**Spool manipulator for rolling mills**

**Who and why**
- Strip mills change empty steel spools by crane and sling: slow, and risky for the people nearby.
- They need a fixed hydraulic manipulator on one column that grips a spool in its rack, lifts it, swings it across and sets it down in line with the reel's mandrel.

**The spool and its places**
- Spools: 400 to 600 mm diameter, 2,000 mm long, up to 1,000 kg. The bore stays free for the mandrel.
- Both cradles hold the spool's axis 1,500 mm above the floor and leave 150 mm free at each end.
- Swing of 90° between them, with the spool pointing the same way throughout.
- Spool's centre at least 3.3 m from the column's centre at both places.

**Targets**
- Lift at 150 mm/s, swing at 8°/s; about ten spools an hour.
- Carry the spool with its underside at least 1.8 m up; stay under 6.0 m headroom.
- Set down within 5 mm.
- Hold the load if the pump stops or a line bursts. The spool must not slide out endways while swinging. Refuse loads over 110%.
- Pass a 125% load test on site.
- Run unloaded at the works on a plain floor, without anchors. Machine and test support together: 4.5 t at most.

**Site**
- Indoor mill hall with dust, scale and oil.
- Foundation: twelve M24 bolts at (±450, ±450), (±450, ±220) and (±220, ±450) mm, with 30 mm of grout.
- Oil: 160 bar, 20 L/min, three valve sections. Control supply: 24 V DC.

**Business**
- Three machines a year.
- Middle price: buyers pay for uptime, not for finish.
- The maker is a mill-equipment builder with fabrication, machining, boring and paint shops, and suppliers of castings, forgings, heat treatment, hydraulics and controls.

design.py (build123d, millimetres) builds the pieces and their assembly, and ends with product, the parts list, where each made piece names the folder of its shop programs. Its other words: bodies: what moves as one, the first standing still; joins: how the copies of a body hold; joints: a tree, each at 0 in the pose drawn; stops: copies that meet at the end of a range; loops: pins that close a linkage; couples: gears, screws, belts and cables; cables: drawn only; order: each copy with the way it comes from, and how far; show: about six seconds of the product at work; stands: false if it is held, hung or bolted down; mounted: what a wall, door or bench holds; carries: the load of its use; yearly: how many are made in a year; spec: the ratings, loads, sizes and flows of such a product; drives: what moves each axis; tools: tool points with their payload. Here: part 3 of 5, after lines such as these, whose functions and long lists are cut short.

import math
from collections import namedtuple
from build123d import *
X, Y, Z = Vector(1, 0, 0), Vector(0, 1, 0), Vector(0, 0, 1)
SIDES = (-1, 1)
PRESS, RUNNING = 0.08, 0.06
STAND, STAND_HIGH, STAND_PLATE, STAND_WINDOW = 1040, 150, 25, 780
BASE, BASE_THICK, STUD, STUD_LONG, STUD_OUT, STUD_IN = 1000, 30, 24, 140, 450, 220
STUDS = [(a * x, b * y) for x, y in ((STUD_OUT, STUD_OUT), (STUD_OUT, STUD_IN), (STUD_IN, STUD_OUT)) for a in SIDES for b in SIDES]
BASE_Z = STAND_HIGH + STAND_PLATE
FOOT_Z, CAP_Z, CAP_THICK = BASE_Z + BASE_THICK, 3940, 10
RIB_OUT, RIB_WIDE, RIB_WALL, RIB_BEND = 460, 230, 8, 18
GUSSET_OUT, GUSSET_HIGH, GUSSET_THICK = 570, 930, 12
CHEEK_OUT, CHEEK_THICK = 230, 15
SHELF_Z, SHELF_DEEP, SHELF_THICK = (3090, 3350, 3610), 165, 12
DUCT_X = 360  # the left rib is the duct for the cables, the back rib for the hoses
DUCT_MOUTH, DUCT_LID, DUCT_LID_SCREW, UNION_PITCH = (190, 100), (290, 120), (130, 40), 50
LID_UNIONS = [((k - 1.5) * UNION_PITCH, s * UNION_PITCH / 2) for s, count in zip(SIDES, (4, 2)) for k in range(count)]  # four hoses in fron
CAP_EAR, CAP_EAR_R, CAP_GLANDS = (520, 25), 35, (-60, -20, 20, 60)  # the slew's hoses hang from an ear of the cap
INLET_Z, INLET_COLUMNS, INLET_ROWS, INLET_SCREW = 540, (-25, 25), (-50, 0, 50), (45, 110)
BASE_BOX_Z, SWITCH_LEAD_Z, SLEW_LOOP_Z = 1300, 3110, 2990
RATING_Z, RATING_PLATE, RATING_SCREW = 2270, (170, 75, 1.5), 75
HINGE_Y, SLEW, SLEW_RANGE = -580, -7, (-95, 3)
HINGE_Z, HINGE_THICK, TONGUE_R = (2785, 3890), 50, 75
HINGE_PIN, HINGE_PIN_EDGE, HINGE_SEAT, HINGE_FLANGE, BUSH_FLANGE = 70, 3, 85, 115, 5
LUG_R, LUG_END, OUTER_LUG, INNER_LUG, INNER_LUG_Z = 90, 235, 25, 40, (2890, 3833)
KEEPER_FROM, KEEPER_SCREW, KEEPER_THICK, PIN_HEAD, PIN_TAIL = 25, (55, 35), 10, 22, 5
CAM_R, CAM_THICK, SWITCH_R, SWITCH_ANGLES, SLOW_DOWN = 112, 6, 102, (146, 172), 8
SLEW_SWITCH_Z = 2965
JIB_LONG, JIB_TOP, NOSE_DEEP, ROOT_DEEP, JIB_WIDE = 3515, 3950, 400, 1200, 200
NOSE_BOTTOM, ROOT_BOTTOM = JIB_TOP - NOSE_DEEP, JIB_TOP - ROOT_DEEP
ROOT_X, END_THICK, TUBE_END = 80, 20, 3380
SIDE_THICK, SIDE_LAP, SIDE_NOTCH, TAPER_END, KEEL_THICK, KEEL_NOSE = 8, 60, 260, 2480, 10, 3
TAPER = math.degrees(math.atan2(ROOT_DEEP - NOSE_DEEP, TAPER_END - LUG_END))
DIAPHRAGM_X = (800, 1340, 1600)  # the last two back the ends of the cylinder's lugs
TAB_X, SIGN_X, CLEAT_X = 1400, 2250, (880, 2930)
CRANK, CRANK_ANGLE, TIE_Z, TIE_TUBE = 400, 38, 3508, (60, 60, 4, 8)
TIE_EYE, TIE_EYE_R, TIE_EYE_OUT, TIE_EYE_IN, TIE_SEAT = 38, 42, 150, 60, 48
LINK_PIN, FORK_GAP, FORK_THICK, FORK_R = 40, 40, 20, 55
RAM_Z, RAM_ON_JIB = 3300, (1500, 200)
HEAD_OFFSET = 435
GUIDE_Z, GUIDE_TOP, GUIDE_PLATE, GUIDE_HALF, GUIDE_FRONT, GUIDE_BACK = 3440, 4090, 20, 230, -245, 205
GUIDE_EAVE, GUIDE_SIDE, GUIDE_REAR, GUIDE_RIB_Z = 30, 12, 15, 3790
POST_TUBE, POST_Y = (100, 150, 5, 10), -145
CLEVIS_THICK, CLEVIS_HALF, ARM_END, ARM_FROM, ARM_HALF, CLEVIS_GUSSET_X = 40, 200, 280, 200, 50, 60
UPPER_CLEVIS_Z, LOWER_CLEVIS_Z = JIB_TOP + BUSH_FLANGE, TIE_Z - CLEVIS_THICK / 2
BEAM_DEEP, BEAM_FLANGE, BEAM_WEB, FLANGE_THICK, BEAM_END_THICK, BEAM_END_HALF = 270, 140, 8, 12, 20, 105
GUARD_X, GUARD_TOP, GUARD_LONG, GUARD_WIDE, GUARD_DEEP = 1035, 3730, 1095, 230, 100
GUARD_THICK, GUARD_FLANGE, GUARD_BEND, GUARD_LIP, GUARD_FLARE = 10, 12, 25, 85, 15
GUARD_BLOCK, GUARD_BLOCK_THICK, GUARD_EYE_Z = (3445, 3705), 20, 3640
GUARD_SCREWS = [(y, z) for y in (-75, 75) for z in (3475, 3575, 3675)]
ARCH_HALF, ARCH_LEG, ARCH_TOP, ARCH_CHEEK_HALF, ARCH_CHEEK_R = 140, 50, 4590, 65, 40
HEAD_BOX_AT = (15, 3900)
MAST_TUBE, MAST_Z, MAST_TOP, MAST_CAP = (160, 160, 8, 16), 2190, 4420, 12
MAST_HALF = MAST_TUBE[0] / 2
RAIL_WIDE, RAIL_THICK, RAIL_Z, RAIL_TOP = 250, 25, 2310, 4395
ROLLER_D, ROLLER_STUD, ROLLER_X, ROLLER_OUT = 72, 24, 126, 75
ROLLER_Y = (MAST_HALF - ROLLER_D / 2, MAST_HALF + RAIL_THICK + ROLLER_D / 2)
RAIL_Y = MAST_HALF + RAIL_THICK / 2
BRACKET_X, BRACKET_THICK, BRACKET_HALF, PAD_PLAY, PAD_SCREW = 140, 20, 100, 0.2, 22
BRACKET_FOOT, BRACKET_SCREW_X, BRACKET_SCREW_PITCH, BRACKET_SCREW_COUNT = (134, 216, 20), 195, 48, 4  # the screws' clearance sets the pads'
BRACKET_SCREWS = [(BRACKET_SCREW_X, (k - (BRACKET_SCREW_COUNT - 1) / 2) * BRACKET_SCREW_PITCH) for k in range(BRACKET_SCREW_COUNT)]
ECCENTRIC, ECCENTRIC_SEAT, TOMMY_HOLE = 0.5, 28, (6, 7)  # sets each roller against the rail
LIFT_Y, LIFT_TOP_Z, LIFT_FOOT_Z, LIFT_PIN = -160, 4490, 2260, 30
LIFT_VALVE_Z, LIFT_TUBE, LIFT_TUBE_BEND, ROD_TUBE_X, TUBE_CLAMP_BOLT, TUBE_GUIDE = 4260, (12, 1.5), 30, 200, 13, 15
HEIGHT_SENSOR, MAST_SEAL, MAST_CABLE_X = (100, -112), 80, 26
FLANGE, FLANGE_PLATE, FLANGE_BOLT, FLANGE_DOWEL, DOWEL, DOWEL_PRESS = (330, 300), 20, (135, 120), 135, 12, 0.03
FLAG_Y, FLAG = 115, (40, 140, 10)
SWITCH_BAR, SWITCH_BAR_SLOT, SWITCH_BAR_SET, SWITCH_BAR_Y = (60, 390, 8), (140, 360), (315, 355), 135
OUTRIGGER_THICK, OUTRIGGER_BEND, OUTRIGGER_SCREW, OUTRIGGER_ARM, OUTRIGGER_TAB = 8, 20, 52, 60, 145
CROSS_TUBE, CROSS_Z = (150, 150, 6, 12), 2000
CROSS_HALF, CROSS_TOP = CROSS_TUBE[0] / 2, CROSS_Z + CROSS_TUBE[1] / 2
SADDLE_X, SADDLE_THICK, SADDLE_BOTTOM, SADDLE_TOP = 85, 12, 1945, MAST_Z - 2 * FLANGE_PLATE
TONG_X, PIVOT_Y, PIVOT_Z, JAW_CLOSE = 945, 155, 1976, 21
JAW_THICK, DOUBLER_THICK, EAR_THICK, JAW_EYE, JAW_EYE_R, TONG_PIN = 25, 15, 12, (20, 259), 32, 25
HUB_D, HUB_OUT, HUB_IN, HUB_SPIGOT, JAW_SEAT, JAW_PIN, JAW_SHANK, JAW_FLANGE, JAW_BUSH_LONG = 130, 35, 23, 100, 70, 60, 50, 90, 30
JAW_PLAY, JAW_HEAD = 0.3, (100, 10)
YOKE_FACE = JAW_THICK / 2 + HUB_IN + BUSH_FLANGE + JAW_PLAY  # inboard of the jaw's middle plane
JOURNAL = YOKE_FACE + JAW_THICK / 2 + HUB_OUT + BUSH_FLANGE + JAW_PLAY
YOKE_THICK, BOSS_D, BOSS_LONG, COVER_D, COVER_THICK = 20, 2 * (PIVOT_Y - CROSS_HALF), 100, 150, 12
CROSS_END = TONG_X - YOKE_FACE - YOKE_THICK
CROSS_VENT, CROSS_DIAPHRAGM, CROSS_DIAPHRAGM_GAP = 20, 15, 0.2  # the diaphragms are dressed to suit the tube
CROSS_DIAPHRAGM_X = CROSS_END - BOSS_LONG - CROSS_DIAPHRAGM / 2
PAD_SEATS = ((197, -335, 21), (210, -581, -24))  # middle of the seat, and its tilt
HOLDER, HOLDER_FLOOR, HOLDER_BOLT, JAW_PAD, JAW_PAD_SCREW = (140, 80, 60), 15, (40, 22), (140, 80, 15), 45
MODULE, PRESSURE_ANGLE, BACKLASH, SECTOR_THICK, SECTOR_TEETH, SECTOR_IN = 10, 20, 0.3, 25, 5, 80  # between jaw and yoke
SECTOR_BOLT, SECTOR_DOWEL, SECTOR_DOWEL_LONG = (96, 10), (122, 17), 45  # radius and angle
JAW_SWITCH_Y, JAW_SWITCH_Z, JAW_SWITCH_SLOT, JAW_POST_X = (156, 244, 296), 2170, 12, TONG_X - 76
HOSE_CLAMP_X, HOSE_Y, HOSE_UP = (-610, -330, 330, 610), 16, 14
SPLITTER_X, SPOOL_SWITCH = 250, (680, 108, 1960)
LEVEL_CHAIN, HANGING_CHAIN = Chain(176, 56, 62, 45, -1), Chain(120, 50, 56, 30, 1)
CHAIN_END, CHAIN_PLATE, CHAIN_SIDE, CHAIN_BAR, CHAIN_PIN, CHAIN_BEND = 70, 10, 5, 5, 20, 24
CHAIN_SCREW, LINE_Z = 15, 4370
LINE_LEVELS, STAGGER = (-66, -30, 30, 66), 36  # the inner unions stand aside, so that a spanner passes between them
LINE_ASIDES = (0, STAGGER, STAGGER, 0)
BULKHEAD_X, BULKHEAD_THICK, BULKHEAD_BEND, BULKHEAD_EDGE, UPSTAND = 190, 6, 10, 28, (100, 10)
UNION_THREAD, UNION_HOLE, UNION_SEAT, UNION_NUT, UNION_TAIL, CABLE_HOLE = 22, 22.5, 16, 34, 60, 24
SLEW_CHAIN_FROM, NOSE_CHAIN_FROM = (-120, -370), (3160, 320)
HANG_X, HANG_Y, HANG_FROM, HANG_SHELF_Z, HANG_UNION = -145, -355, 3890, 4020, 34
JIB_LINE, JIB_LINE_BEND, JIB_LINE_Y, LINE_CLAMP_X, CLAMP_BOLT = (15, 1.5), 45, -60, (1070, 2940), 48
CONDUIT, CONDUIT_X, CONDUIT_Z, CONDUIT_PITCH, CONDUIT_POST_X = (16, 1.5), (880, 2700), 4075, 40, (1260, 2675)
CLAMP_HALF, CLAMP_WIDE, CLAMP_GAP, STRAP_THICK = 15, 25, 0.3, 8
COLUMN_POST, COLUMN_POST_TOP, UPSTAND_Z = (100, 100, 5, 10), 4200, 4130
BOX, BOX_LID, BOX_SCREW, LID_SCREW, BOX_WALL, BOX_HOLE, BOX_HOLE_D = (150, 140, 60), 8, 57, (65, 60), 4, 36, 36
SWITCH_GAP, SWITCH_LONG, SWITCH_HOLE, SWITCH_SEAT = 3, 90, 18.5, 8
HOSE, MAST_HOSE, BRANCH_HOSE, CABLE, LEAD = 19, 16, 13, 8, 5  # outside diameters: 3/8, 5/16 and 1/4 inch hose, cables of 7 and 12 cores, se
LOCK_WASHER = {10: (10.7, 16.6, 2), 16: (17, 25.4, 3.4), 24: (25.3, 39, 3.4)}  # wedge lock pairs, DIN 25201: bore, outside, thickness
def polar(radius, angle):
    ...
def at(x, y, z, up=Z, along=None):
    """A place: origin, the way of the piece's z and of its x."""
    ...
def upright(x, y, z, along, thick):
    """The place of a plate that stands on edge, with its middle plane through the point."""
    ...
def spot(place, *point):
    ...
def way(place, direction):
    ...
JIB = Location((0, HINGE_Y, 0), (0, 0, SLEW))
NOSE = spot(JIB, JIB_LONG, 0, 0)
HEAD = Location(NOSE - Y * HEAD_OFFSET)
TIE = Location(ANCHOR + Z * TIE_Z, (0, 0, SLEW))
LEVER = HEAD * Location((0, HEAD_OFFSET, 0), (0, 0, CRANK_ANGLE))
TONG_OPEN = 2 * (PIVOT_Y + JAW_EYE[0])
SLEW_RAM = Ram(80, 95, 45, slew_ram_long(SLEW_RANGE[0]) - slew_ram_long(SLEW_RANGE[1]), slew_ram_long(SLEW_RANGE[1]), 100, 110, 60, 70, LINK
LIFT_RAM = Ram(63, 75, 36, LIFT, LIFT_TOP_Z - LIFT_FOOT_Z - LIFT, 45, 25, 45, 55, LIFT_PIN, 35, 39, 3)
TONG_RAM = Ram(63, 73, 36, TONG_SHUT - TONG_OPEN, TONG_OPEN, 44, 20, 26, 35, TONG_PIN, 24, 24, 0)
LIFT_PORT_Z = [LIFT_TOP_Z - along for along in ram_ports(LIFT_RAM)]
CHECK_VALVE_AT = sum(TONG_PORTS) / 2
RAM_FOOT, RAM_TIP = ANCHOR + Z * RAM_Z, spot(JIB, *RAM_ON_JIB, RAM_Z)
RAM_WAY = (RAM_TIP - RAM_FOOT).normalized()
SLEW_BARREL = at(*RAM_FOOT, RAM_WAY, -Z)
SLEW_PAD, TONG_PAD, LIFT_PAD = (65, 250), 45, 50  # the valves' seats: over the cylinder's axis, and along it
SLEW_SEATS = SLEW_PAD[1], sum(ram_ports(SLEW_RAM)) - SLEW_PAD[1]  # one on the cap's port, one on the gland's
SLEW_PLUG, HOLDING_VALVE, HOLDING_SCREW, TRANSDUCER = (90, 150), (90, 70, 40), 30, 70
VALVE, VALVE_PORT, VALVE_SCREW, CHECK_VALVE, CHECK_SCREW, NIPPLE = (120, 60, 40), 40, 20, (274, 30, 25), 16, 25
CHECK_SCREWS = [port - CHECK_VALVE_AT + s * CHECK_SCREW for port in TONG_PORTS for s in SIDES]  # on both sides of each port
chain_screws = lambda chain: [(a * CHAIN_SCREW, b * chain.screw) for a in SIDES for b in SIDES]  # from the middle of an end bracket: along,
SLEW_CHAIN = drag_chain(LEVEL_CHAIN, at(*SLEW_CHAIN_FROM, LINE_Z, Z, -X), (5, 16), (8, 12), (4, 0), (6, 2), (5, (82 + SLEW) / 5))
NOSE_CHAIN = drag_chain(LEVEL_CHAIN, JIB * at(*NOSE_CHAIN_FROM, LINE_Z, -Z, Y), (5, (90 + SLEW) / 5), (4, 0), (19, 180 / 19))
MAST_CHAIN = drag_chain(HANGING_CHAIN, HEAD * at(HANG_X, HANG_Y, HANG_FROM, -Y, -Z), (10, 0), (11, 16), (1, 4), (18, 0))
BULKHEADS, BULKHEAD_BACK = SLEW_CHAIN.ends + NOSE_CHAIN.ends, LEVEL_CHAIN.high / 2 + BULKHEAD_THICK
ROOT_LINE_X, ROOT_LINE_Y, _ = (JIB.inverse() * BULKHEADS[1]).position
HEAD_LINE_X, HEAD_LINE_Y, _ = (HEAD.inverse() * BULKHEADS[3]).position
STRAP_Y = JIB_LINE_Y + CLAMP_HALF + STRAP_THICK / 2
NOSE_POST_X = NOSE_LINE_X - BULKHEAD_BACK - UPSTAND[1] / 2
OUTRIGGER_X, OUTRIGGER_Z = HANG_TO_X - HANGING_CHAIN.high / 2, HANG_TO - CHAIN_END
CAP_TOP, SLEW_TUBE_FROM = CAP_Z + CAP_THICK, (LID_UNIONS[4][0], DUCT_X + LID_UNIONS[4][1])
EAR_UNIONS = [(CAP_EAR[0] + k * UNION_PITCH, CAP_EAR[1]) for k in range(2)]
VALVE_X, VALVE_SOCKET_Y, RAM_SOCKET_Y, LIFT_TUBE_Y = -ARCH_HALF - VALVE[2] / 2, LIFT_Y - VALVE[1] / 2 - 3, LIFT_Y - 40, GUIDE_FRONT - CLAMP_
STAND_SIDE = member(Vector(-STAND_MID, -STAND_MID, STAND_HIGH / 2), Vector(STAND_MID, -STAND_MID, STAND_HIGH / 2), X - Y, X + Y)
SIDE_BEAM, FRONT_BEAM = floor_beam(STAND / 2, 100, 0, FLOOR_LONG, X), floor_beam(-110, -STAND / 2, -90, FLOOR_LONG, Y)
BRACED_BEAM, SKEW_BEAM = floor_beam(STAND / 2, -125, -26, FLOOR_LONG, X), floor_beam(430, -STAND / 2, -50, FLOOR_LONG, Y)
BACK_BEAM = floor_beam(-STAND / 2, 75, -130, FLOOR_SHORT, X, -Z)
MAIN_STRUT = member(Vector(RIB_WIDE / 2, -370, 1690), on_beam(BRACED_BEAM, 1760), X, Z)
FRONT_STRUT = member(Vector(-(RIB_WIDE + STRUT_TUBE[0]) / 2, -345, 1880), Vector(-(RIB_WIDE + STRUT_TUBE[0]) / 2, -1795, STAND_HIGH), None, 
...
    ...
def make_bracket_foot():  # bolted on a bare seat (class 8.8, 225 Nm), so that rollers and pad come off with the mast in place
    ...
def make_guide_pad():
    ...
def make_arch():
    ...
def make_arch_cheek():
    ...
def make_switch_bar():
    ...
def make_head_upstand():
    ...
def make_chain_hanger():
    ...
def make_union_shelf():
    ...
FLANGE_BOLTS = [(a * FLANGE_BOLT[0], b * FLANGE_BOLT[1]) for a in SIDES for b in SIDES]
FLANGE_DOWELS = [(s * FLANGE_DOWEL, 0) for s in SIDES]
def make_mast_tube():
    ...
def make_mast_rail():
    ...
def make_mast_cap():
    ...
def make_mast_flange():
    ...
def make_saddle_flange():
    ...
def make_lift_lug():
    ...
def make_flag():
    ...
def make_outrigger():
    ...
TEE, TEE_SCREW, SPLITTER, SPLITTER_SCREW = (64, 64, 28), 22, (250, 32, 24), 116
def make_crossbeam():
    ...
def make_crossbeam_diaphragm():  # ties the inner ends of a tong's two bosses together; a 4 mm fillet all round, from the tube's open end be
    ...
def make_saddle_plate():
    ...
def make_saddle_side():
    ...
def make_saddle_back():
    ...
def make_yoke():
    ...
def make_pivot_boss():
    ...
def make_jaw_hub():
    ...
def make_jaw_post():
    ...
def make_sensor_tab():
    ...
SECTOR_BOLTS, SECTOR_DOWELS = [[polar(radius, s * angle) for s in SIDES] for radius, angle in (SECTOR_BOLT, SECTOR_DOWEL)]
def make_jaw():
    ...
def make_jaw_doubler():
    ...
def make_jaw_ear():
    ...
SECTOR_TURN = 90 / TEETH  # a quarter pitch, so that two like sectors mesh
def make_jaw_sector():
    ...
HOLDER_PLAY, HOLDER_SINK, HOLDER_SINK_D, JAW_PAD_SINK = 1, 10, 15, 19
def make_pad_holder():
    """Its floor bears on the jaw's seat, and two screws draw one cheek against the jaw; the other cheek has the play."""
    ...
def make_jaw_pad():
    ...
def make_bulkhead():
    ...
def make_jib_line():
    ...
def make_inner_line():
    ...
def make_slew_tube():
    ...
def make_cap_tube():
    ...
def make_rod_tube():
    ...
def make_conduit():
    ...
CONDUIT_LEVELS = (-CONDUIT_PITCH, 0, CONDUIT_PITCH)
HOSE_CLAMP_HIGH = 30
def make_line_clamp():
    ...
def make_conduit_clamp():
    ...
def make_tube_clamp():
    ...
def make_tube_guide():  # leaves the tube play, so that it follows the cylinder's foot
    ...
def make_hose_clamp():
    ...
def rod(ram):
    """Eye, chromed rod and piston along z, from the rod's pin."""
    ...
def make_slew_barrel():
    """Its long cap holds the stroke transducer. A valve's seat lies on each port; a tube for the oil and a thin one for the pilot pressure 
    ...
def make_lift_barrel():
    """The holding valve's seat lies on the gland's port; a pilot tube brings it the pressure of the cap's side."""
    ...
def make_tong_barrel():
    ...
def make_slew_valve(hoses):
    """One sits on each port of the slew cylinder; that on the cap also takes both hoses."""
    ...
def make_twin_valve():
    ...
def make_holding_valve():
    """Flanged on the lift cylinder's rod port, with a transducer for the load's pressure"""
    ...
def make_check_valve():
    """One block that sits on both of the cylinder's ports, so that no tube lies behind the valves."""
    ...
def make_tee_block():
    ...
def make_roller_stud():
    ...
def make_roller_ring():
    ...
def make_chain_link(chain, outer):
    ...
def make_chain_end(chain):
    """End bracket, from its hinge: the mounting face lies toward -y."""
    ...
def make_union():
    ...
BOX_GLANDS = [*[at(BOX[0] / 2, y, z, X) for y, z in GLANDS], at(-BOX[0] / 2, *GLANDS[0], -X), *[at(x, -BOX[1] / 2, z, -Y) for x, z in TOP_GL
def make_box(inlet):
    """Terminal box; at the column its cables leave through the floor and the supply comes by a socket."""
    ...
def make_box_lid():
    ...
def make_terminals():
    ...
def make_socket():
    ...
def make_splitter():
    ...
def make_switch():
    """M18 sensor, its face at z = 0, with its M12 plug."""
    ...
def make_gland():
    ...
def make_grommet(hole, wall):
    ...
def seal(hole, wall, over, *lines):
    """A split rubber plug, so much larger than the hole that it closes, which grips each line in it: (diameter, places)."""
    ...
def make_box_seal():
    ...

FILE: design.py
def make_mast_seal():
    return seal(MAST_SEAL, MAST_CAP, 4, (MAST_HOSE, [(0, s * HOSE_Y) for s in SIDES]), (CABLE, [(MAST_CABLE_X, 0)]))


def make_conduit_bush():
    rib = CONDUIT[0] - 2 * CONDUIT[1] + PRESS
    with BuildPart() as part:
        revolve(Pos(0, 0, -3) * turned((CONDUIT[0], 3), *[(rib - 0.6, 1.5), (rib, 2)] * 3, (rib - 0.6, 1.5), bore=10, edge=0.5), Axis.Z)
    return part.part


def make_grease_nipple():
    with BuildPart() as part:
        boss(10, -5.5, 0)
        hexagon(11, 0, 3.5)
        boss(5, 3.5, 7)
        with Locations((0, 0, 8)):
            Sphere(3.25)
    return part.part


def make_eye_bolt():
    """DIN 580 M16."""
    with BuildPart() as part:
        boss(16, -27, 0)
        boss(35, 0, 8)
        with Locations(at(0, 0, 30.5, Y)):
            Torus(24.5, 7)
    return part.part


def make_hex_bolt(d, long):
    flats, head = {6: (10, 4), 8: (13, 5.3), 10: (16, 6.4), 12: (18, 7.5), 16: (24, 10), 20: (30, 12.5)}[d]
    with BuildPart() as part:
        hexagon(flats, 0, head)
        boss(d, -long, 0)
    return part.part


def make_cap_screw(d, long, head=None, high=None):
    head, high = head or {5: 8.5, 6: 10, 8: 13, 10: 16}[d], high or d
    with BuildPart() as part:
        boss(head, 0, high)
        boss(d, -long, 0)
        extrude(Pos(0, 0, high) * outline(*[xy(polar(0.45 * d, 60 * k)) for k in range(6)]), -high / 2, mode=Mode.SUBTRACT)
    return part.part


def make_sunk_screw(d, long):
    with BuildPart() as part:
        revolve(Plane.XZ * outline((0, -long), (d / 2, -long), (d / 2, -0.62 * d), (1.12 * d, 0), (0, 0)), Axis.Z)
    return part.part


def make_nut(d, flats, high):
    with BuildPart() as part:
        hexagon(flats, 0, high)
        holes(d, (0, 0))
    return part.part


def make_lock_nut(d, flats, high, collar):
    with BuildPart() as part:
        hexagon(flats, 0, high)
        boss(flats - 3, high, high + collar)
        holes(d, (0, 0))
    return part.part


def make_washer(bore, d, thick):
    return length_of(ring(d, (d - bore) / 2), thick)


def make_round(d, z0, z1):
    with BuildPart() as part:
        boss(d, z0, z1)
    return part.part


# ======== Places that several pieces share
TONGS = [(sx, sy) for sx in SIDES for sy in SIDES]  # near tong, then far; front jaw, then back


def in_jaw(sx, sy, out, x=0, y=0, up=1):
    """A place in a jaw: out from its middle plane, at (x, y) of its outline; z points outward, or inward."""
    return HEAD * at(sx * (TONG_X + out), sy * (PIVOT_Y + x), PIVOT_Z + y, X * sx * up, -Y * sy)


def jaw_plate(sx, sy, out, thick):
    return HEAD * upright(sx * (TONG_X + out), sy * PIVOT_Y, PIVOT_Z, Y * sy, thick)


def holder(sx, sy, seat):
    x, y, tilt = seat
    into, along = polar(1, tilt), polar(1, tilt - 90)
    return HEAD * at(sx * TONG_X, sy * (PIVOT_Y + x), PIVOT_Z + y, Vector(0, -sy * into.X, -into.Y), Vector(0, sy * along.X, along.Y) * -sy)


HOLDERS = [holder(sx, sy, seat) for sx, sy in TONGS for seat in PAD_SEATS]
JAW_FACES = [in_jaw(sx, sy, JAW_THICK / 2) for sx, sy in TONGS]
JAW_PINS = [in_jaw(sx, sy, JOURNAL - YOKE_FACE + JAW_HEAD[1], up=-1) for sx, sy in TONGS]
COVERS = [in_jaw(sx, sy, -YOKE_FACE - YOKE_THICK - BOSS_LONG, up=-1) for sx, sy in TONGS]
TONG_PINS = [at(*in_jaw(sx, sy, JAW_THICK / 2 + EAR_THICK + HEAD_THICK, *JAW_EYE).position, -X * sx, -Z) for sx, sy in TONGS]
TONG_BARRELS = [HEAD * at(sx * TONG_X, TONG_OPEN / 2, PIVOT_Z + JAW_EYE[1], -Y, X) for sx in SIDES]
CHECK_VALVES = [HEAD * at(sx * TONG_X, TONG_OPEN / 2 - CHECK_VALVE_AT, PIVOT_Z + JAW_EYE[1] + TONG_PAD, Z, Y * sx) for sx in SIDES]
PIN_UP = FORK_WIDE / 2 + HEAD_THICK
LINK_PINS = [at(*(point + Z * PIN_UP), -Z) for point in (TIE.position, spot(TIE, JIB_LONG, 0, 0), RAM_FOOT, RAM_TIP)]
LIFT_PINS = [HEAD * at(0, LIFT_Y - PIN_UP, LIFT_TOP_Z, Y), HEAD * at(-PIN_UP, LIFT_Y, LIFT_FOOT_Z, X)]
tail = lambda places, steps: [place * Pos(0, 0, sum(long for _, long in steps)) for place in places]
LINK_WASHERS = tail(LINK_PINS, LINK_PIN_STEPS)
PIN_WASHERS = tail(LIFT_PINS, LIFT_PIN_STEPS) + tail(TONG_PINS, TONG_PIN_STEPS)
stops = lambda places, steps: [place * Pos(pin_flat(steps) + STOP_PLAY, 0) for place in places]
LINK_STOPS = stops(LINK_PINS, LINK_PIN_STEPS)
PIN_STOPS = LINK_STOPS[1::2] + stops(LIFT_PINS, LIFT_PIN_STEPS) + stops(TONG_PINS, TONG_PIN_STEPS)
HINGE_PINS = [JIB * at(0, 0, LOWER_PIN_Z), JIB * at(0, 0, UPPER_PIN_Z, -Z), HEAD * at(0, HEAD_OFFSET, NOSE_PIN_Z, -Z, Y)]  # each is loaded along its x
KEEPERS = [place * at(0, 0, PIN_HEAD, -Z) for place in HINGE_PINS]
GUIDES = [(sx, z, up) for z, up in ((GUIDE_Z - ROLLER_OUT, -1), (GUIDE_TOP + ROLLER_OUT, 1)) for sx in SIDES]
ROLLERS = [HEAD * at(sx * ROLLER_X, y, z, X * sx) for sx, z, _ in GUIDES for y in ROLLER_Y]
BRACKET_FEET = [HEAD * at(0, RAIL_Y, z - up * ROLLER_OUT, Z * up, X * sx) for sx, z, up in GUIDES]
ROLLER_SEATS = [place * Pos(0, 0, BRACKET_X + BRACKET_THICK - ROLLER_X) for place in ROLLERS]
NIPPLES = ([place * at(0, 0, 0, -Z) for place in HINGE_PINS] + [HINGE_PINS[2] * Pos(0, 0, NOSE_PIN[0])] + [place * at(0, 0, 0, -Z) for place in JAW_PINS + LINK_PINS]
           + [HEAD * at(sx * (BRACKET_X + BRACKET_THICK), RAIL_Y, z, X * sx) for sx, z, _ in GUIDES] + [HINGE_PINS[0] * Pos(0, 0, LOWER_PIN[0])])
TUBE_CLAMP_Z = (GUIDE_Z + GUIDE_PLATE / 2, GUIDE_TOP - GUIDE_PLATE / 2)
TUBE_GUIDES, TUBE_CLAMPS = [[HEAD * at(ROD_TUBE_X, LIFT_TUBE_Y, z - s * CLAMP_WIDE / 2, Z * s) for s in (1, -1)] for z in TUBE_CLAMP_Z]
GUARDS = [HEAD * at(sx * GUARD_X, 0, GUARD_TOP, -Z, Y * sx) for sx in SIDES]
INLET, LID = at(RIB_WIDE / 2, DUCT_X, INLET_Z, X), Pos(0, DUCT_X, CAP_TOP)
BOXES = [at(-DUCT_X, RIB_WIDE / 2, BASE_BOX_Z, Y, -X), HEAD * at(-GUIDE_HALF, *HEAD_BOX_AT, -X, Y)]
GLAND_PLACES = [BOXES[1] * place for place in BOX_GLANDS] + [Pos(-DUCT_X, y, CAP_TOP) for y in CAP_GLANDS]
UNIONS = ([INLET * Pos(x, y, BULKHEAD_THICK) for x, y in INLETS]
          + [end * at(BULKHEAD_X, level * way(end, Y).Z, aside, X, Z) for end in BULKHEADS for level, aside in zip(LINE_LEVELS, LINE_ASIDES)]
          + [HEAD * at(HANG_X, HANG_Y + s * HANG_UNION, HANG_SHELF_Z + BULKHEAD_THICK) for s in SIDES]
          + [LID * Pos(x, y, BULKHEAD_THICK) for x, y in LID_UNIONS] + [Pos(x, y, CAP_TOP) for x, y in EAR_UNIONS])
UNION_WALLS = [BULKHEAD_THICK] * (len(UNIONS) - len(EAR_UNIONS)) + [CAP_THICK] * len(EAR_UNIONS)
GROMMETS = [end * at(BULKHEAD_X, 0, 0, X) for end in BULKHEADS] + [HEAD * Pos(HANG_X - STAGGER, HANG_Y, HANG_SHELF_Z + BULKHEAD_THICK)]
VALVES = [SLEW_BARREL * at(SLEW_PAD[0], 0, SLEW_PAD[1], X, -Z), HEAD * at(-ARCH_HALF, LIFT_Y, LIFT_VALVE_Z, -X, Z)]
HOLDING = HEAD * at(LIFT_PAD, LIFT_Y, LIFT_PORT_Z[1], X, Z)
GLAND_VALVE = SLEW_BARREL * at(SLEW_PAD[0], 0, SLEW_SEATS[1], X, Z)
LINE_CLAMPS = [JIB * at(x + s * CLAMP_WIDE / 2, JIB_LINE_Y, LINE_Z, -X * s, Z) for x in LINE_CLAMP_X for s in (1, -1)]
CONDUIT_CLAMPS = [JIB * at(x + s * CLAMP_WIDE / 2, JIB_LINE_Y, CONDUIT_Z, -X * s, Z) for x in CONDUIT_POST_X for s in (1, -1)]
SPLITTER_PLACE = HEAD * at(SPLITTER_X, CROSS_HALF, CROSS_Z, Y, X)
# Sensors: the place of the face, how far behind it the lock nut sits, and the thickness of the seat
SLEW_FACE, FLAG_FACE = INNER_LUG_Z[0] + INNER_LUG + CAM_THICK + SWITCH_GAP, -FLANGE[0] / 2 - FLAG[2] - SWITCH_GAP
RAIL_FACE, JAW_FACE = MAST_HALF + RAIL_THICK + SWITCH_GAP, TONG_X - JAW_THICK / 2 - DOUBLER_THICK - SWITCH_GAP
Sensor = namedtuple("Sensor", "place behind seat", defaults=[SWITCH_SEAT])
SWITCHES = ([Sensor(at(x, y, SLEW_FACE), SLEW_SWITCH_Z + SWITCH_SEAT - SLEW_FACE) for x, y in SLEW_SWITCHES]
            + [Sensor(HEAD * at(FLAG_FACE, FLAG_Y, GUIDE_Z - down, -X), GUIDE_HALF + FLAG_FACE) for down in SWITCH_BAR_SET]
            + [Sensor(HEAD * at(0, RAIL_FACE, GUIDE_TOP + SWITCH_BAR_SET[0], Y), SWITCH_BAR_Y + SWITCH_BAR[2] - RAIL_FACE)]
            + [Sensor(HEAD * at(sx * JAW_FACE, y, JAW_SWITCH_Z, -X * sx), JAW_FACE - JAW_POST_X + SWITCH_SEAT) for sx in SIDES for y in JAW_SWITCH_Y])
SENSOR_TABS = [HEAD * Pos(sx * SPOOL_SWITCH[0], *SPOOL_SWITCH[1:]) for sx in SIDES]
SPOOL_SENSORS = [Sensor(tab * Pos(0, 0, -30), 30 + SWITCH_SEAT) for tab in SENSOR_TABS]
SENSORS = [*SWITCHES, *SPOOL_SENSORS, Sensor(HEAD * at(*HEIGHT_SENSOR, GUIDE_Z - 15), 15 + GUIDE_PLATE, GUIDE_PLATE)]
FORK_LEVELS = (-FORK_WIDE / 2, FORK_GAP / 2)
RIB_AT = lambda turn, z: Rot(0, 0, turn) * Pos(0, -RIB_OUT, z)
COLUMN_POST_AT = (SLEW_CHAIN_FROM[0] - CHAIN_END / 2, SLEW_CHAIN_FROM[1] + BULKHEAD_BACK + UPSTAND[1] + COLUMN_POST[1] / 2)


chain_end = lambda run: [end * at(-CHAIN_END - run.chain.high / 2, 0, 0, -Y) for end in run.ends]
chain_bolts = lambda run: [end * Pos(a - CHAIN_END / 2, b, CHAIN_PLATE - run.chain.high / 2) for end in run.ends for a, b in chain_screws(run.chain)]


def copies(part, places):
    return [place * part for place in places]


if __name__ == "__main__":
    assembly = Compound(children=[
        *copies(make_stand_tube(), [Rot(0, 0, 90 * k) * STAND_SIDE.place for k in range(4)]),  # Stand tube
        Location((0, 0, STAND_HIGH)) * make_stand_plate(),  # Stand plate-1
        *copies(make_floor_beam(), [SIDE_BEAM.place, FRONT_BEAM.place]),  # Floor beam
        BRACED_BEAM.place * make_braced_beam(),  # Braced beam-1
        SKEW_BEAM.place * make_skew_beam(),  # Skew beam-1
        BACK_BEAM.place * make_back_beam(),  # Back beam-1
        MAIN_STRUT.place * make_main_strut(),  # Main strut-1
        FRONT_STRUT.place * make_front_strut(),  # Front strut-1
        SIDE_STRUT.place * make_side_strut(),  # Side strut-1
        STRUT_PROP.place * make_strut_prop(),  # Strut prop-1
        *copies(make_round(STUD, -STUD_LONG, 0), [Pos(x, y, STAND_HIGH + STUD_LONG) for x, y in STUDS]),  # Anchor stud
        *copies(make_washer(25, 44, 4), [Pos(x, y, FOOT_Z) for x, y in STUDS]),  # Anchor washer
        *copies(make_nut(STUD, 36, 21.5), [Pos(x, y, FOOT_Z + 4) for x, y in STUDS]),  # Anchor nut

        Location((0, 0, BASE_Z)) * make_base_plate(),  # Base plate-1
        Location((0, 0, FOOT_Z)) * make_column_tube(),  # Column tube-1
        RIB_AT(0, FOOT_Z) * make_front_rib(),  # Front rib-1
        RIB_AT(0, HINGE_Z[0] + HINGE_THICK) * make_hinge_rib(),  # Hinge rib-1
        RIB_AT(90, FOOT_Z) * make_hose_rib(),  # Hose rib-1
        RIB_AT(180, FOOT_Z) * make_back_rib(),  # Back rib-1
        RIB_AT(270, FOOT_Z) * make_duct_rib(),  # Duct rib-1
        Location((0, 0, CAP_Z)) * make_cap(),  # Cap-1
        LID * make_duct_lid(),  # Duct lid-1
        *copies(make_hex_bolt(8, 16), [LID * Pos(x, y, BULKHEAD_THICK) for x, y in DUCT_LID_SCREWS]),  # Duct screw
        *copies(make_slew_tube(), [Pos(k * UNION_PITCH, 0) for k in range(2)]),  # Slew tube
        *copies(make_base_gusset(), [upright(0, 0, FOOT_Z, polar(1, 45 + 90 * k), GUSSET_THICK) for k in range(4)]),  # Base gusset
        *copies(make_hinge_plate(), [Pos(0, 0, z) for z in HINGE_Z]),  # Hinge plate
        *copies(make_cheek(), [upright(s * (CHEEK_OUT - CHEEK_THICK / 2), -RIB_OUT, HINGE_Z[0] + HINGE_THICK, Y, CHEEK_THICK) for s in SIDES]),  # Cheek
        *copies(make_shelf(), [Pos(s * (CHEEK_OUT - CHEEK_THICK + RIB_WIDE / 2) / 2, -RIB_OUT, z) for s in SIDES for z in SHELF_Z]),  # Shelf
        *copies(make_anchor_lug(), [Pos(0, 0, z + level) for z in (RAM_Z, TIE_Z) for level in FORK_LEVELS]),  # Anchor lug
        Location((0, 0, SLEW_SWITCH_Z)) * make_switch_plate(),  # Switch plate-1
        Location((*COLUMN_POST_AT, CAP_Z + CAP_THICK)) * make_column_post(),  # Column post-1

        Location((*COLUMN_POST_AT, COLUMN_POST_TOP)) * make_post_lid(),  # Post lid-1
        upright(COLUMN_POST_AT[0], SLEW_CHAIN_FROM[1] + BULKHEAD_BACK + UPSTAND[1] / 2, UPSTAND_Z, X, UPSTAND[1]) * make_column_upstand(),  # Column upstand-1
        INLET * make_inlet_plate(),  # Inlet plate-1
        *copies(make_hex_bolt(8, 16), [INLET * Pos(a * INLET_SCREW[0], b * INLET_SCREW[1], BULKHEAD_THICK) for a in SIDES for b in SIDES]),  # Inlet screw
        at(0, -RIB_OUT, RATING_Z, -Y) * make_rating_plate(),  # Rating plate-1
        *copies(make_cap_screw(4, 8, 7.6, 2.2), [at(s * RATING_SCREW, -RIB_OUT - RATING_PLATE[2], RATING_Z, -Y) for s in SIDES]),  # Rating screw

        *copies(make_hinge_bush(), [*[at(0, HINGE_Y, z + HINGE_THICK + BUSH_FLANGE, -Z) for z in HINGE_Z], at(*xy(NOSE), NOSE_BOTTOM - BUSH_FLANGE), at(*xy(NOSE), UPPER_CLEVIS_Z, -Z)]),  # Hinge bush
        Location((0, HINGE_Y, THRUST_Z)) * make_thrust_ring(),  # Thrust ring-1
        *copies(make_uplift_ring(), [Pos(0, HINGE_Y, INNER_LUG_Z[1] + INNER_LUG), Pos(*xy(NOSE), LOWER_CLEVIS_Z + CLEVIS_THICK)]),  # Uplift ring
        HINGE_PINS[0] * make_lower_pin(),  # Lower pin-1
        HINGE_PINS[1] * make_upper_pin(),  # Upper pin-1
        HINGE_PINS[2] * make_nose_pin(),  # Nose pin-1
        *copies(make_keeper(), KEEPERS),  # Keeper
        *copies(make_hex_bolt(12, 30), [place * Pos(x, y, KEEPER_THICK) for place in KEEPERS for x, y in KEEPER_HOLES]),  # Keeper screw
        *copies(make_grease_nipple(), NIPPLES),  # Grease nipple

        JIB * at(TUBE_X, 0, JIB_TOP - NOSE_DEEP / 2, X) * make_jib_tube(),  # Jib tube-1
        *copies(make_jib_side(), [JIB * upright(0, s * (JIB_WIDE + SIDE_THICK) / 2, 0, X, SIDE_THICK) for s in SIDES]),  # Jib side
        JIB * at(ROOT_X, 0, ROOT_BOTTOM, X) * make_root_plate(),  # Root plate-1
        JIB * at(TUBE_END, 0, NOSE_BOTTOM, X) * make_nose_plate(),  # Nose plate-1
        KEEL * make_keel(),  # Keel-1
        JIB * upright(DIAPHRAGM_X[0], 0, NOSE_BOTTOM, Y, KEEL_THICK) * make_long_diaphragm(),  # Long diaphragm-1
        JIB * upright(DIAPHRAGM_X[1], 0, NOSE_BOTTOM, Y, KEEL_THICK) * make_middle_diaphragm(),  # Middle diaphragm-1
        JIB * upright(DIAPHRAGM_X[2], 0, NOSE_BOTTOM, Y, KEEL_THICK) * make_short_diaphragm(),  # Short diaphragm-1
        *copies(make_outer_lug(), [JIB * Pos(0, 0, z) for z in (ROOT_BOTTOM - OUTER_LUG, JIB_TOP)]),  # Outer lug
        *copies(make_inner_lug(), [JIB * Pos(0, 0, z) for z in INNER_LUG_Z]),  # Inner lug
        JIB * Pos(0, 0, INNER_LUG_Z[0] + INNER_LUG) * make_slew_cam(),  # Slew cam-1
        *copies(make_nose_tongue(), [JIB * Pos(JIB_LONG, 0, z) for z in (NOSE_BOTTOM, JIB_TOP - HINGE_THICK)]),  # Nose tongue
        JIB * Pos(JIB_LONG, 0, NOSE_BOTTOM + HINGE_THICK) * make_nose_sleeve(),  # Nose sleeve-1
        *copies(make_ram_lug(), [JIB * Pos(*RAM_ON_JIB, RAM_Z + level) for level in FORK_LEVELS]),  # Ram lug
        KEEL * at((TAB_X - LUG_END) / math.cos(math.radians(TAPER)), -60, 0, Y, X) * make_jib_tab(),  # Jib tab-1
        JIB * upright(SIGN_X, 20, JIB_TOP, X, 10) * make_sign_plate(),  # Sign plate-1
        *copies(make_cleat(), [JIB * upright(x, 10, JIB_TOP, X, 10) for x in CLEAT_X]),  # Cleat
        JIB * upright(ROOT_LINE_X + BULKHEAD_BACK + UPSTAND[1] / 2, ROOT_LINE_Y - CHAIN_END / 2, JIB_TOP, Y, UPSTAND[1]) * make_root_upstand(),  # Root upstand-1
        JIB * upright(NOSE_POST_X, 0, 0, Y, UPSTAND[1]) * make_nose_upstand(),  # Nose upstand-1
        JIB * upright(LINE_CLAMP_X[1], STRAP_Y, LINE_Z, X, STRAP_THICK) * make_clamp_arm(),  # Clamp arm-1
        JIB * upright(LINE_CLAMP_X[0], STRAP_Y, LINE_Z, X, STRAP_THICK) * make_clamp_strap(),  # Clamp strap-1
        *copies(make_conduit_post(), [JIB * upright(x, STRAP_Y, CONDUIT_Z, X, STRAP_THICK) for x in CONDUIT_POST_X]),  # Conduit post
        *copies(make_jib_line(), [JIB * Pos(0, 0, LINE_Z + level) for level in LINE_LEVELS[::3]]),  # Jib line
        *copies(make_inner_line(), [JIB * Pos(0, 0, LINE_Z + level) for level in LINE_LEVELS[1:3]]),  # Inner line
        *copies(make_conduit(), [JIB * at(CONDUIT_X[0], JIB_LINE_Y, CONDUIT_Z + level, X) for level in CONDUIT_LEVELS]),  # Conduit
        *copies(make_line_clamp(), LINE_CLAMPS),  # Line clamp
        *copies(make_conduit_clamp(), CONDUIT_CLAMPS),  # Conduit clamp
        *copies(make_hex_bolt(6, 40), [JIB * at(x, JIB_LINE_Y - CLAMP_HALF, z + s * out, -Y) for xs, z, out in ((LINE_CLAMP_X, LINE_Z, CLAMP_BOLT), (CONDUIT_POST_X, CONDUIT_Z, CONDUIT_PITCH / 2)) for x in xs for s in SIDES]),  # Clamp screw

        TIE * at(TIE_EYE_OUT, 0, 0, X) * make_tie_tube(),  # Tie tube-1
        *copies(make_tie_eye(), [TIE * at(0, 0, -TIE_EYE / 2), TIE * at(JIB_LONG, 0, -TIE_EYE / 2, Z, -X)]),  # Tie eye
        *copies(make_tie_bush(), [TIE * Pos(x, 0, -TIE_EYE / 2) for x in (0, JIB_LONG)]),  # Tie bush
        SLEW_BARREL * make_slew_barrel(),  # Slew barrel-1
        at(*RAM_TIP, -RAM_WAY, Z) * rod(SLEW_RAM),  # Slew rod-1
        VALVES[0] * make_slew_valve(True),  # Slew valve-1
        GLAND_VALVE * make_slew_valve(False),  # Gland valve-1
        *copies(make_link_pin(), LINK_PINS),  # Link pin
        *copies(make_pin_stop(), LINK_STOPS[::2]),  # Anchor pin stop
        *copies(make_pin_stop(), PIN_STOPS),  # Pin stop
        *copies(make_link_washer(), LINK_WASHERS),  # Link washer
        *copies(make_pin_washer(), PIN_WASHERS),  # Pin washer
        *copies(make_washer(*LOCK_WASHER[10]), [place * Pos(0, 0, WASHER_THICK) for place in LINK_WASHERS + PIN_WASHERS]),  # Pin lock washer
        *copies(make_hex_bolt(10, 20), [place * Pos(0, 0, WASHER_THICK + LOCK_WASHER[10][2]) for place in LINK_WASHERS + PIN_WASHERS]),  # Pin screw

        HEAD * Pos(0, 0, GUIDE_Z) * make_guide_floor(),  # Guide floor-1
        HEAD * Pos(0, 0, GUIDE_TOP - GUIDE_PLATE) * make_guide_roof(),  # Guide roof-1
        *copies(make_guide_post(), [HEAD * Pos(s * (GUIDE_HALF - POST_TUBE[0] / 2), POST_Y, GUIDE_Z + GUIDE_PLATE) for s in SIDES]),  # Guide post
        *copies(make_guide_side(), [HEAD * upright(s * (GUIDE_HALF - GUIDE_SIDE / 2), 0, 0, Y, GUIDE_SIDE) for s in SIDES]),  # Guide side
        HEAD * at(0, GUIDE_BACK, GUIDE_Z + GUIDE_PLATE, -Y) * make_guide_back(),  # Guide back-1
        *copies(make_guide_rib(), [HEAD * at(s * GUIDE_HALF, 0, GUIDE_RIB_Z + s * GUIDE_SIDE / 2, -Z * s, Y) for s in SIDES]),  # Guide rib
        HEAD * Pos(0, HEAD_OFFSET, UPPER_CLEVIS_Z) * make_upper_clevis(),  # Upper clevis-1
        HEAD * Pos(0, HEAD_OFFSET, LOWER_CLEVIS_Z) * make_lower_clevis(),  # Lower clevis-1
        *copies(make_lever_cheek(), [LEVER * Pos(CRANK, 0, TIE_Z + level) for level in FORK_LEVELS]),  # Lever cheek
        *copies(make_clevis_gusset(), [HEAD * upright(s * CLEVIS_GUSSET_X, GUIDE_BACK, UPPER_CLEVIS_Z, Y, 15) for s in SIDES]),  # Clevis gusset
        *copies(make_beam_web(), [HEAD * upright(s * GUIDE_HALF, 0, GUIDE_Z, X * s, BEAM_WEB) for s in SIDES]),  # Beam web
        *copies(make_beam_flange(), [HEAD * at(s * GUIDE_HALF, 0, GUIDE_Z + z, Z, X * s) for s in SIDES for z in (0, BEAM_DEEP - FLANGE_THICK)]),  # Beam flange
        *copies(make_beam_end(), [HEAD * upright(s * (GUARD_X - BEAM_END_THICK / 2), 0, 0, Y, BEAM_END_THICK) for s in SIDES]),  # Beam end
        *copies(make_guard(), GUARDS),  # Guard
        *copies(make_guard_flange(), [place * at(s * (GUARD_WIDE - GUARD_FLANGE) / 2 - GUARD_FLANGE / 2, 0, 0, X) for place in GUARDS for s in SIDES]),  # Guard flange
        *copies(make_guard_block(), [HEAD * upright(s * (GUARD_X + GUARD_THICK + GUARD_BLOCK_THICK / 2), 0, 0, Y, GUARD_BLOCK_THICK) for s in SIDES]),  # Guard block
        *copies(make_eye_bolt(), [HEAD * at(s * (GUARD_X + GUARD_THICK + GUARD_BLOCK_THICK), 0, GUARD_EYE_Z, X * s, Z) for s in SIDES]),  # Guard eye
        *copies(make_hex_bolt(16, 50), [HEAD * at(s * (GUARD_X - BEAM_END_THICK), y, z, -X * s) for s in SIDES for y, z in GUARD_SCREWS]),  # Guard screw
        *copies(make_roller_bracket(), [HEAD * at(sx * (BRACKET_X + BRACKET_THICK / 2) - up * BRACKET_THICK / 2, RAIL_Y, z, X * up, Y) for sx, z, up in GUIDES]),  # Roller bracket
        *copies(make_bracket_foot(), BRACKET_FEET),  # Bracket foot
        *copies(make_hex_bolt(16, 40), [place * Pos(x, y, BRACKET_FOOT[2]) for place in BRACKET_FEET for x, y in BRACKET_SCREWS]),  # Bracket screw
        *copies(make_roller_stud(), ROLLERS),  # Roller stud
        *copies(make_roller_ring(), ROLLERS),  # Roller ring
        *copies(make_roller_eccentric(), [HEAD * at(sx * ROLLER_X, y, z + up * ECCENTRIC, X * sx, -Z * up) for sx, z, up in GUIDES for y in ROLLER_Y]),  # Roller eccentric
        *copies(make_washer(*LOCK_WASHER[ROLLER_STUD]), ROLLER_SEATS),  # Roller lock washer
        *copies(make_nut(ROLLER_STUD, 36, 12), [place * Pos(0, 0, LOCK_WASHER[ROLLER_STUD][2]) for place in ROLLER_SEATS]),  # Roller nut
        *copies(make_guide_pad(), [HEAD * at(sx * BRACKET_X, RAIL_Y, z, -X * sx) for sx, z, _ in GUIDES]),  # Guide pad
        *copies(make_hex_bolt(8, 30), [HEAD * at(sx * (BRACKET_X + BRACKET_THICK), RAIL_Y, z + s * PAD_SCREW, X * sx) for sx, z, _ in GUIDES for s in SIDES]),  # Guide pad screw
        HEAD * upright(0, LIFT_Y, GUIDE_TOP, X, FORK_GAP) * make_arch(),  # Arch-1
        *copies(make_arch_cheek(), [HEAD * at(0, LIFT_Y - level, LIFT_TOP_Z, -Y) for level in FORK_LEVELS[::-1]]),  # Arch cheek
        *copies(make_switch_bar(), [HEAD * at(SWITCH_BAR[2] - GUIDE_HALF, FLAG_Y, GUIDE_Z, -X, Y), HEAD * upright(0, SWITCH_BAR_Y + SWITCH_BAR[2] / 2, GUIDE_TOP, X, SWITCH_BAR[2])]),  # Switch bar
        HEAD * upright(HEAD_LINE_X + CHAIN_END / 2, HEAD_LINE_Y - BULKHEAD_BACK - UPSTAND[1] / 2, UPPER_CLEVIS_Z + CLEVIS_THICK, X, UPSTAND[1]) * make_head_upstand(),  # Head upstand-1
        HEAD * at(HANG_X + HANGING_CHAIN.high / 2, 0, 0, X) * make_chain_hanger(),  # Chain hanger-1
        HEAD * Pos(HANG_X, HANG_Y, HANG_SHELF_Z) * make_union_shelf(),  # Union shelf-1
        HEAD * at(0, LIFT_Y, LIFT_TOP_Z, -Z, -Y) * make_lift_barrel(),  # Lift barrel-1
        HEAD * at(0, LIFT_Y, LIFT_FOOT_Z) * rod(LIFT_RAM),  # Lift rod-1
        *copies(make_lift_pin(), LIFT_PINS),  # Lift pin
        VALVES[1] * make_twin_valve(),  # Lift valve-1
        HOLDING * make_holding_valve(),  # Holding valve-1
        *copies(make_cap_screw(8, 50), [place * Pos(s * VALVE_SCREW, 0, VALVE[2]) for place in VALVES for s in SIDES] + [HOLDING * Pos(s * HOLDING_SCREW, 0, HOLDING_VALVE[2]) for s in SIDES]
                + [GLAND_VALVE * Pos(s * VALVE_SCREW, 0, VALVE[2]) for s in SIDES]),  # Valve screw
        HEAD * make_cap_tube(),  # Cap tube-1
        HEAD * make_rod_tube(),  # Rod tube-1
        *copies(make_tube_guide(), TUBE_GUIDES),  # Tube guide
        *copies(make_tube_clamp(), TUBE_CLAMPS),  # Tube clamp
        *copies(make_hex_bolt(6, 40), [HEAD * at(ROD_TUBE_X + s * TUBE_CLAMP_BOLT, LIFT_TUBE_Y - CLAMP_HALF, z, -Y) for z in TUBE_CLAMP_Z for s in SIDES]),  # Tube clamp screw

        HEAD * Pos(0, 0, MAST_Z) * make_mast_tube(),  # Mast tube-1
        HEAD * Pos(0, RAIL_Y, RAIL_Z) * make_mast_rail(),  # Mast rail-1
        HEAD * Pos(0, 0, MAST_TOP) * make_mast_cap(),  # Mast cap-1
        HEAD * Pos(0, 0, MAST_TOP + MAST_CAP) * make_mast_seal(),  # Mast seal-1
        HEAD * Pos(0, 0, MAST_Z - FLANGE_PLATE) * make_mast_flange(),  # Mast flange-1
        HEAD * Pos(0, 0, SADDLE_TOP) * make_saddle_flange(),  # Saddle flange-1
        *copies(make_lift_lug(), [HEAD * at(x, 0, 0, X) for x in FORK_LEVELS]),  # Lift lug
        HEAD * at(-FLANGE[0] / 2 - FLAG[2], FLAG_Y, MAST_Z - FLANGE_PLATE, X) * make_flag(),  # Flag-1
        HEAD * Pos(0, 0, OUTRIGGER_Z) * make_outrigger(),  # Outrigger-1
        *copies(make_cap_screw(8, 16), [HEAD * at(s * OUTRIGGER_SCREW, -MAST_HALF - OUTRIGGER_THICK, OUTRIGGER_Z + OUTRIGGER_ARM / 2, -Y) for s in SIDES]),  # Outrigger screw
        *copies(make_hex_bolt(20, 70), [HEAD * Pos(x, y, MAST_Z) for x, y in FLANGE_BOLTS]),  # Flange bolt
        *copies(make_washer(21, 37, 3), [HEAD * at(x, y, SADDLE_TOP, -Z) for x, y in FLANGE_BOLTS]),  # Flange washer
        *copies(make_lock_nut(20, 30, 18, 6), [HEAD * at(x, y, SADDLE_TOP - 3, -Z) for x, y in FLANGE_BOLTS]),  # Flange nut
        *copies(make_round(DOWEL, 0, 36), [HEAD * Pos(x, y, SADDLE_TOP + 2) for x, y in FLANGE_DOWELS]),  # Flange dowel

        HEAD * at(0, 0, CROSS_Z, X) * make_crossbeam(),  # Crossbeam-1
        *copies(make_crossbeam_diaphragm(), [HEAD * upright(s * CROSS_DIAPHRAGM_X, 0, CROSS_Z, Y, CROSS_DIAPHRAGM) for s in SIDES]),  # Crossbeam diaphragm
        *copies(make_saddle_plate(), [HEAD * upright(s * (SADDLE_X + SADDLE_THICK / 2), 0, 0, Y, SADDLE_THICK) for s in SIDES]),  # Saddle plate
        HEAD * upright(0, -CROSS_HALF - SADDLE_THICK / 2, 0, X, SADDLE_THICK) * make_saddle_side(),  # Saddle side-1
        HEAD * upright(0, CROSS_HALF + SADDLE_THICK / 2, 0, X, SADDLE_THICK) * make_saddle_back(),  # Saddle back-1
        *copies(make_yoke(), [HEAD * upright(s * (CROSS_END + YOKE_THICK / 2), 0, PIVOT_Z, Y, YOKE_THICK) for s in SIDES]),  # Yoke
        *copies(make_pivot_boss(), [in_jaw(sx, sy, -YOKE_FACE - YOKE_THICK - BOSS_LONG) for sx, sy in TONGS]),  # Pivot boss
        *copies(make_jaw_post(), [HEAD * upright(s * (JAW_POST_X - SWITCH_SEAT / 2), 0, 0, Y, SWITCH_SEAT) for s in SIDES]),  # Jaw post
        *copies(make_sensor_tab(), SENSOR_TABS),  # Sensor tab
        *copies(make_jaw(), [jaw_plate(sx, sy, 0, JAW_THICK) for sx, sy in TONGS]),  # Jaw
        *copies(make_jaw_doubler(), [jaw_plate(sx, sy, -(JAW_THICK + DOUBLER_THICK) / 2, DOUBLER_THICK) for sx, sy in TONGS]),  # Jaw doubler
        *copies(make_jaw_ear(), [jaw_plate(sx, sy, (JAW_THICK + EAR_THICK) / 2, EAR_THICK) for sx, sy in TONGS]),  # Jaw ear
        *copies(make_jaw_hub(), [in_jaw(sx, sy, JAW_THICK / 2 + HUB_OUT, up=-1) for sx, sy in TONGS]),  # Jaw hub
        *copies(make_jaw_bush(), [in_jaw(sx, sy, out, up=up) for sx, sy in TONGS for out, up in ((JAW_THICK / 2 + HUB_OUT + BUSH_FLANGE, -1), (JAW_PLAY - YOKE_FACE, 1))]),  # Jaw bush
        *copies(make_jaw_sector(), [place * Location((0, 0, -JAW_THICK - SECTOR_THICK), (0, 0, -SECTOR_TURN)) for place in JAW_FACES]),  # Jaw sector
        *copies(make_hex_bolt(10, 45), [place * Pos(p) for place in JAW_FACES for p in SECTOR_BOLTS]),  # Sector screw
        *copies(make_round(DOWEL, -SECTOR_DOWEL_LONG, 0), [place * Pos(p) for place in JAW_FACES for p in SECTOR_DOWELS]),  # Sector dowel
        *copies(make_pad_holder(), HOLDERS),  # Pad holder
        *copies(make_cap_screw(8, 30), [place * at(s * HOLDER_BOLT[0], HOLDER[1] / 2 - HOLDER_SINK, -HOLDER_BOLT[1], Y) for place in HOLDERS for s in SIDES]),  # Holder screw
        *copies(make_jaw_pad(), [place * Pos(0, 0, HOLDER_FLOOR) for place in HOLDERS]),  # Jaw pad
        *copies(make_sunk_screw(8, 25), [place * Pos(s * JAW_PAD_SCREW, 0, HOLDER_FLOOR + JAW_PAD[2] - JAW_PAD_SINK / 2 + 1.12 * 8) for place in HOLDERS for s in SIDES]),  # Jaw pad screw
        *copies(make_jaw_pin(), JAW_PINS),  # Jaw pin
        *copies(make_pin_cover(), COVERS),  # Pin cover
        *copies(make_washer(*LOCK_WASHER[16]), [place * Pos(0, 0, COVER_THICK) for place in COVERS]),  # Cover lock washer
        *copies(make_hex_bolt(16, 35), [place * Pos(0, 0, COVER_THICK + LOCK_WASHER[16][2]) for place in COVERS]),  # Cover screw
        *copies(make_tong_barrel(), TONG_BARRELS),  # Tong barrel
        *copies(rod(TONG_RAM), [place * at(0, 0, TONG_OPEN, -Z) for place in TONG_BARRELS]),  # Tong rod
        *copies(make_tong_pin(), TONG_PINS),  # Tong pin
        *copies(make_check_valve(), CHECK_VALVES),  # Check valve
        HEAD * Pos(0, 0, CROSS_TOP) * make_tee_block(),  # Tee block-1
        *copies(make_hose_clamp(), [HEAD * upright(x, 0, CROSS_TOP, Y, CLAMP_WIDE) for x in HOSE_CLAMP_X]),  # Hose clamp
        *copies(make_cap_screw(6, 35), [*[place * Pos(x, 0, CHECK_VALVE[2]) for place in CHECK_VALVES for x in CHECK_SCREWS], *[HEAD * Pos(s * TEE_SCREW, 0, CROSS_TOP + TEE[2]) for s in SIDES]]),  # Block screw
        *copies(make_cap_screw(6, 40), [HEAD * Pos(x, 0, CROSS_TOP + HOSE_CLAMP_HIGH) for x in HOSE_CLAMP_X]),  # Hose clamp screw
        SPLITTER_PLACE * make_splitter(),  # Splitter-1
        *copies(make_cap_screw(5, 30), [SPLITTER_PLACE * Pos(s * SPLITTER_SCREW, 0, SPLITTER[2]) for s in SIDES]),  # Splitter screw

        *copies(make_bulkhead(), BULKHEADS),  # Bulkhead
        *copies(make_union(), UNIONS),  # Union
        *copies(make_nut(UNION_THREAD, 30, 7), [place * at(0, 0, -wall, -Z) for place, wall in zip(UNIONS, UNION_WALLS)]),  # Union nut
        *copies(make_chain_end(LEVEL_CHAIN), chain_end(SLEW_CHAIN) + chain_end(NOSE_CHAIN)),  # Wide chain end
        *copies(make_chain_link(LEVEL_CHAIN, False), SLEW_CHAIN.hinges[:-1:2] + NOSE_CHAIN.hinges[:-1:2]),  # Wide inner link
        *copies(make_chain_link(LEVEL_CHAIN, True), SLEW_CHAIN.hinges[1:-1:2] + NOSE_CHAIN.hinges[1:-1:2]),  # Wide outer link
        *copies(make_chain_end(HANGING_CHAIN), chain_end(MAST_CHAIN)),  # Narrow chain end

        *copies(make_chain_link(HANGING_CHAIN, False), MAST_CHAIN.hinges[:-1:2]),  # Narrow inner link
        *copies(make_chain_link(HANGING_CHAIN, True), MAST_CHAIN.hinges[1:-1:2]),  # Narrow outer link
        *copies(make_hex_bolt(8, 25), chain_bolts(SLEW_CHAIN) + chain_bolts(NOSE_CHAIN)),  # Chain screw
        *copies(make_hex_bolt(8, 20), chain_bolts(MAST_CHAIN)),  # Hanger screw
        BOXES[0] * make_box(True),  # Base box-1
        BOXES[1] * make_box(False),  # Head box-1
        *copies(make_terminals(), [place * Pos(0, 0, 4) for place in BOXES]),  # Terminals
        *copies(make_cap_screw(5, 16), [place * Pos(0, s * BOX_SCREW, 6) for place in BOXES for s in SIDES]),  # Box screw
        *copies(make_box_lid(), [place * Pos(0, 0, BOX[2]) for place in BOXES]),  # Box lid
        *copies(make_cap_screw(4, 16, 8, 3.1), [place * Pos(a * LID_SCREW[0], b * LID_SCREW[1], BOX[2] + BOX_LID) for place in BOXES for a in SIDES for b in SIDES]),  # Lid screw
        BOXES[0] * at(BOX_HOLE, BOX[1] / 2, BOX[2] / 2, Y) * make_socket(),  # Supply socket-1
        *copies(make_gland(), GLAND_PLACES),  # Gland
        *copies(make_grommet(CABLE_HOLE, BULKHEAD_THICK), GROMMETS),  # Grommet
        RIB_AT(270, FOOT_Z) * on_leg(1, SWITCH_LEAD_Z) * make_grommet(CABLE_HOLE, RIB_WALL),  # Rib grommet-1
        BOXES[0] * Pos(BOX_HOLE, 0, BOX_WALL) * make_box_seal(),  # Box seal-1
        *copies(make_conduit_bush(), [JIB * at(x, JIB_LINE_Y, CONDUIT_Z + level, -X * s) for x, s in zip(CONDUIT_X, SIDES) for level in CONDUIT_LEVELS]),  # Conduit bush
        *copies(make_switch(), [sensor.place for sensor in SWITCHES]),  # Switch
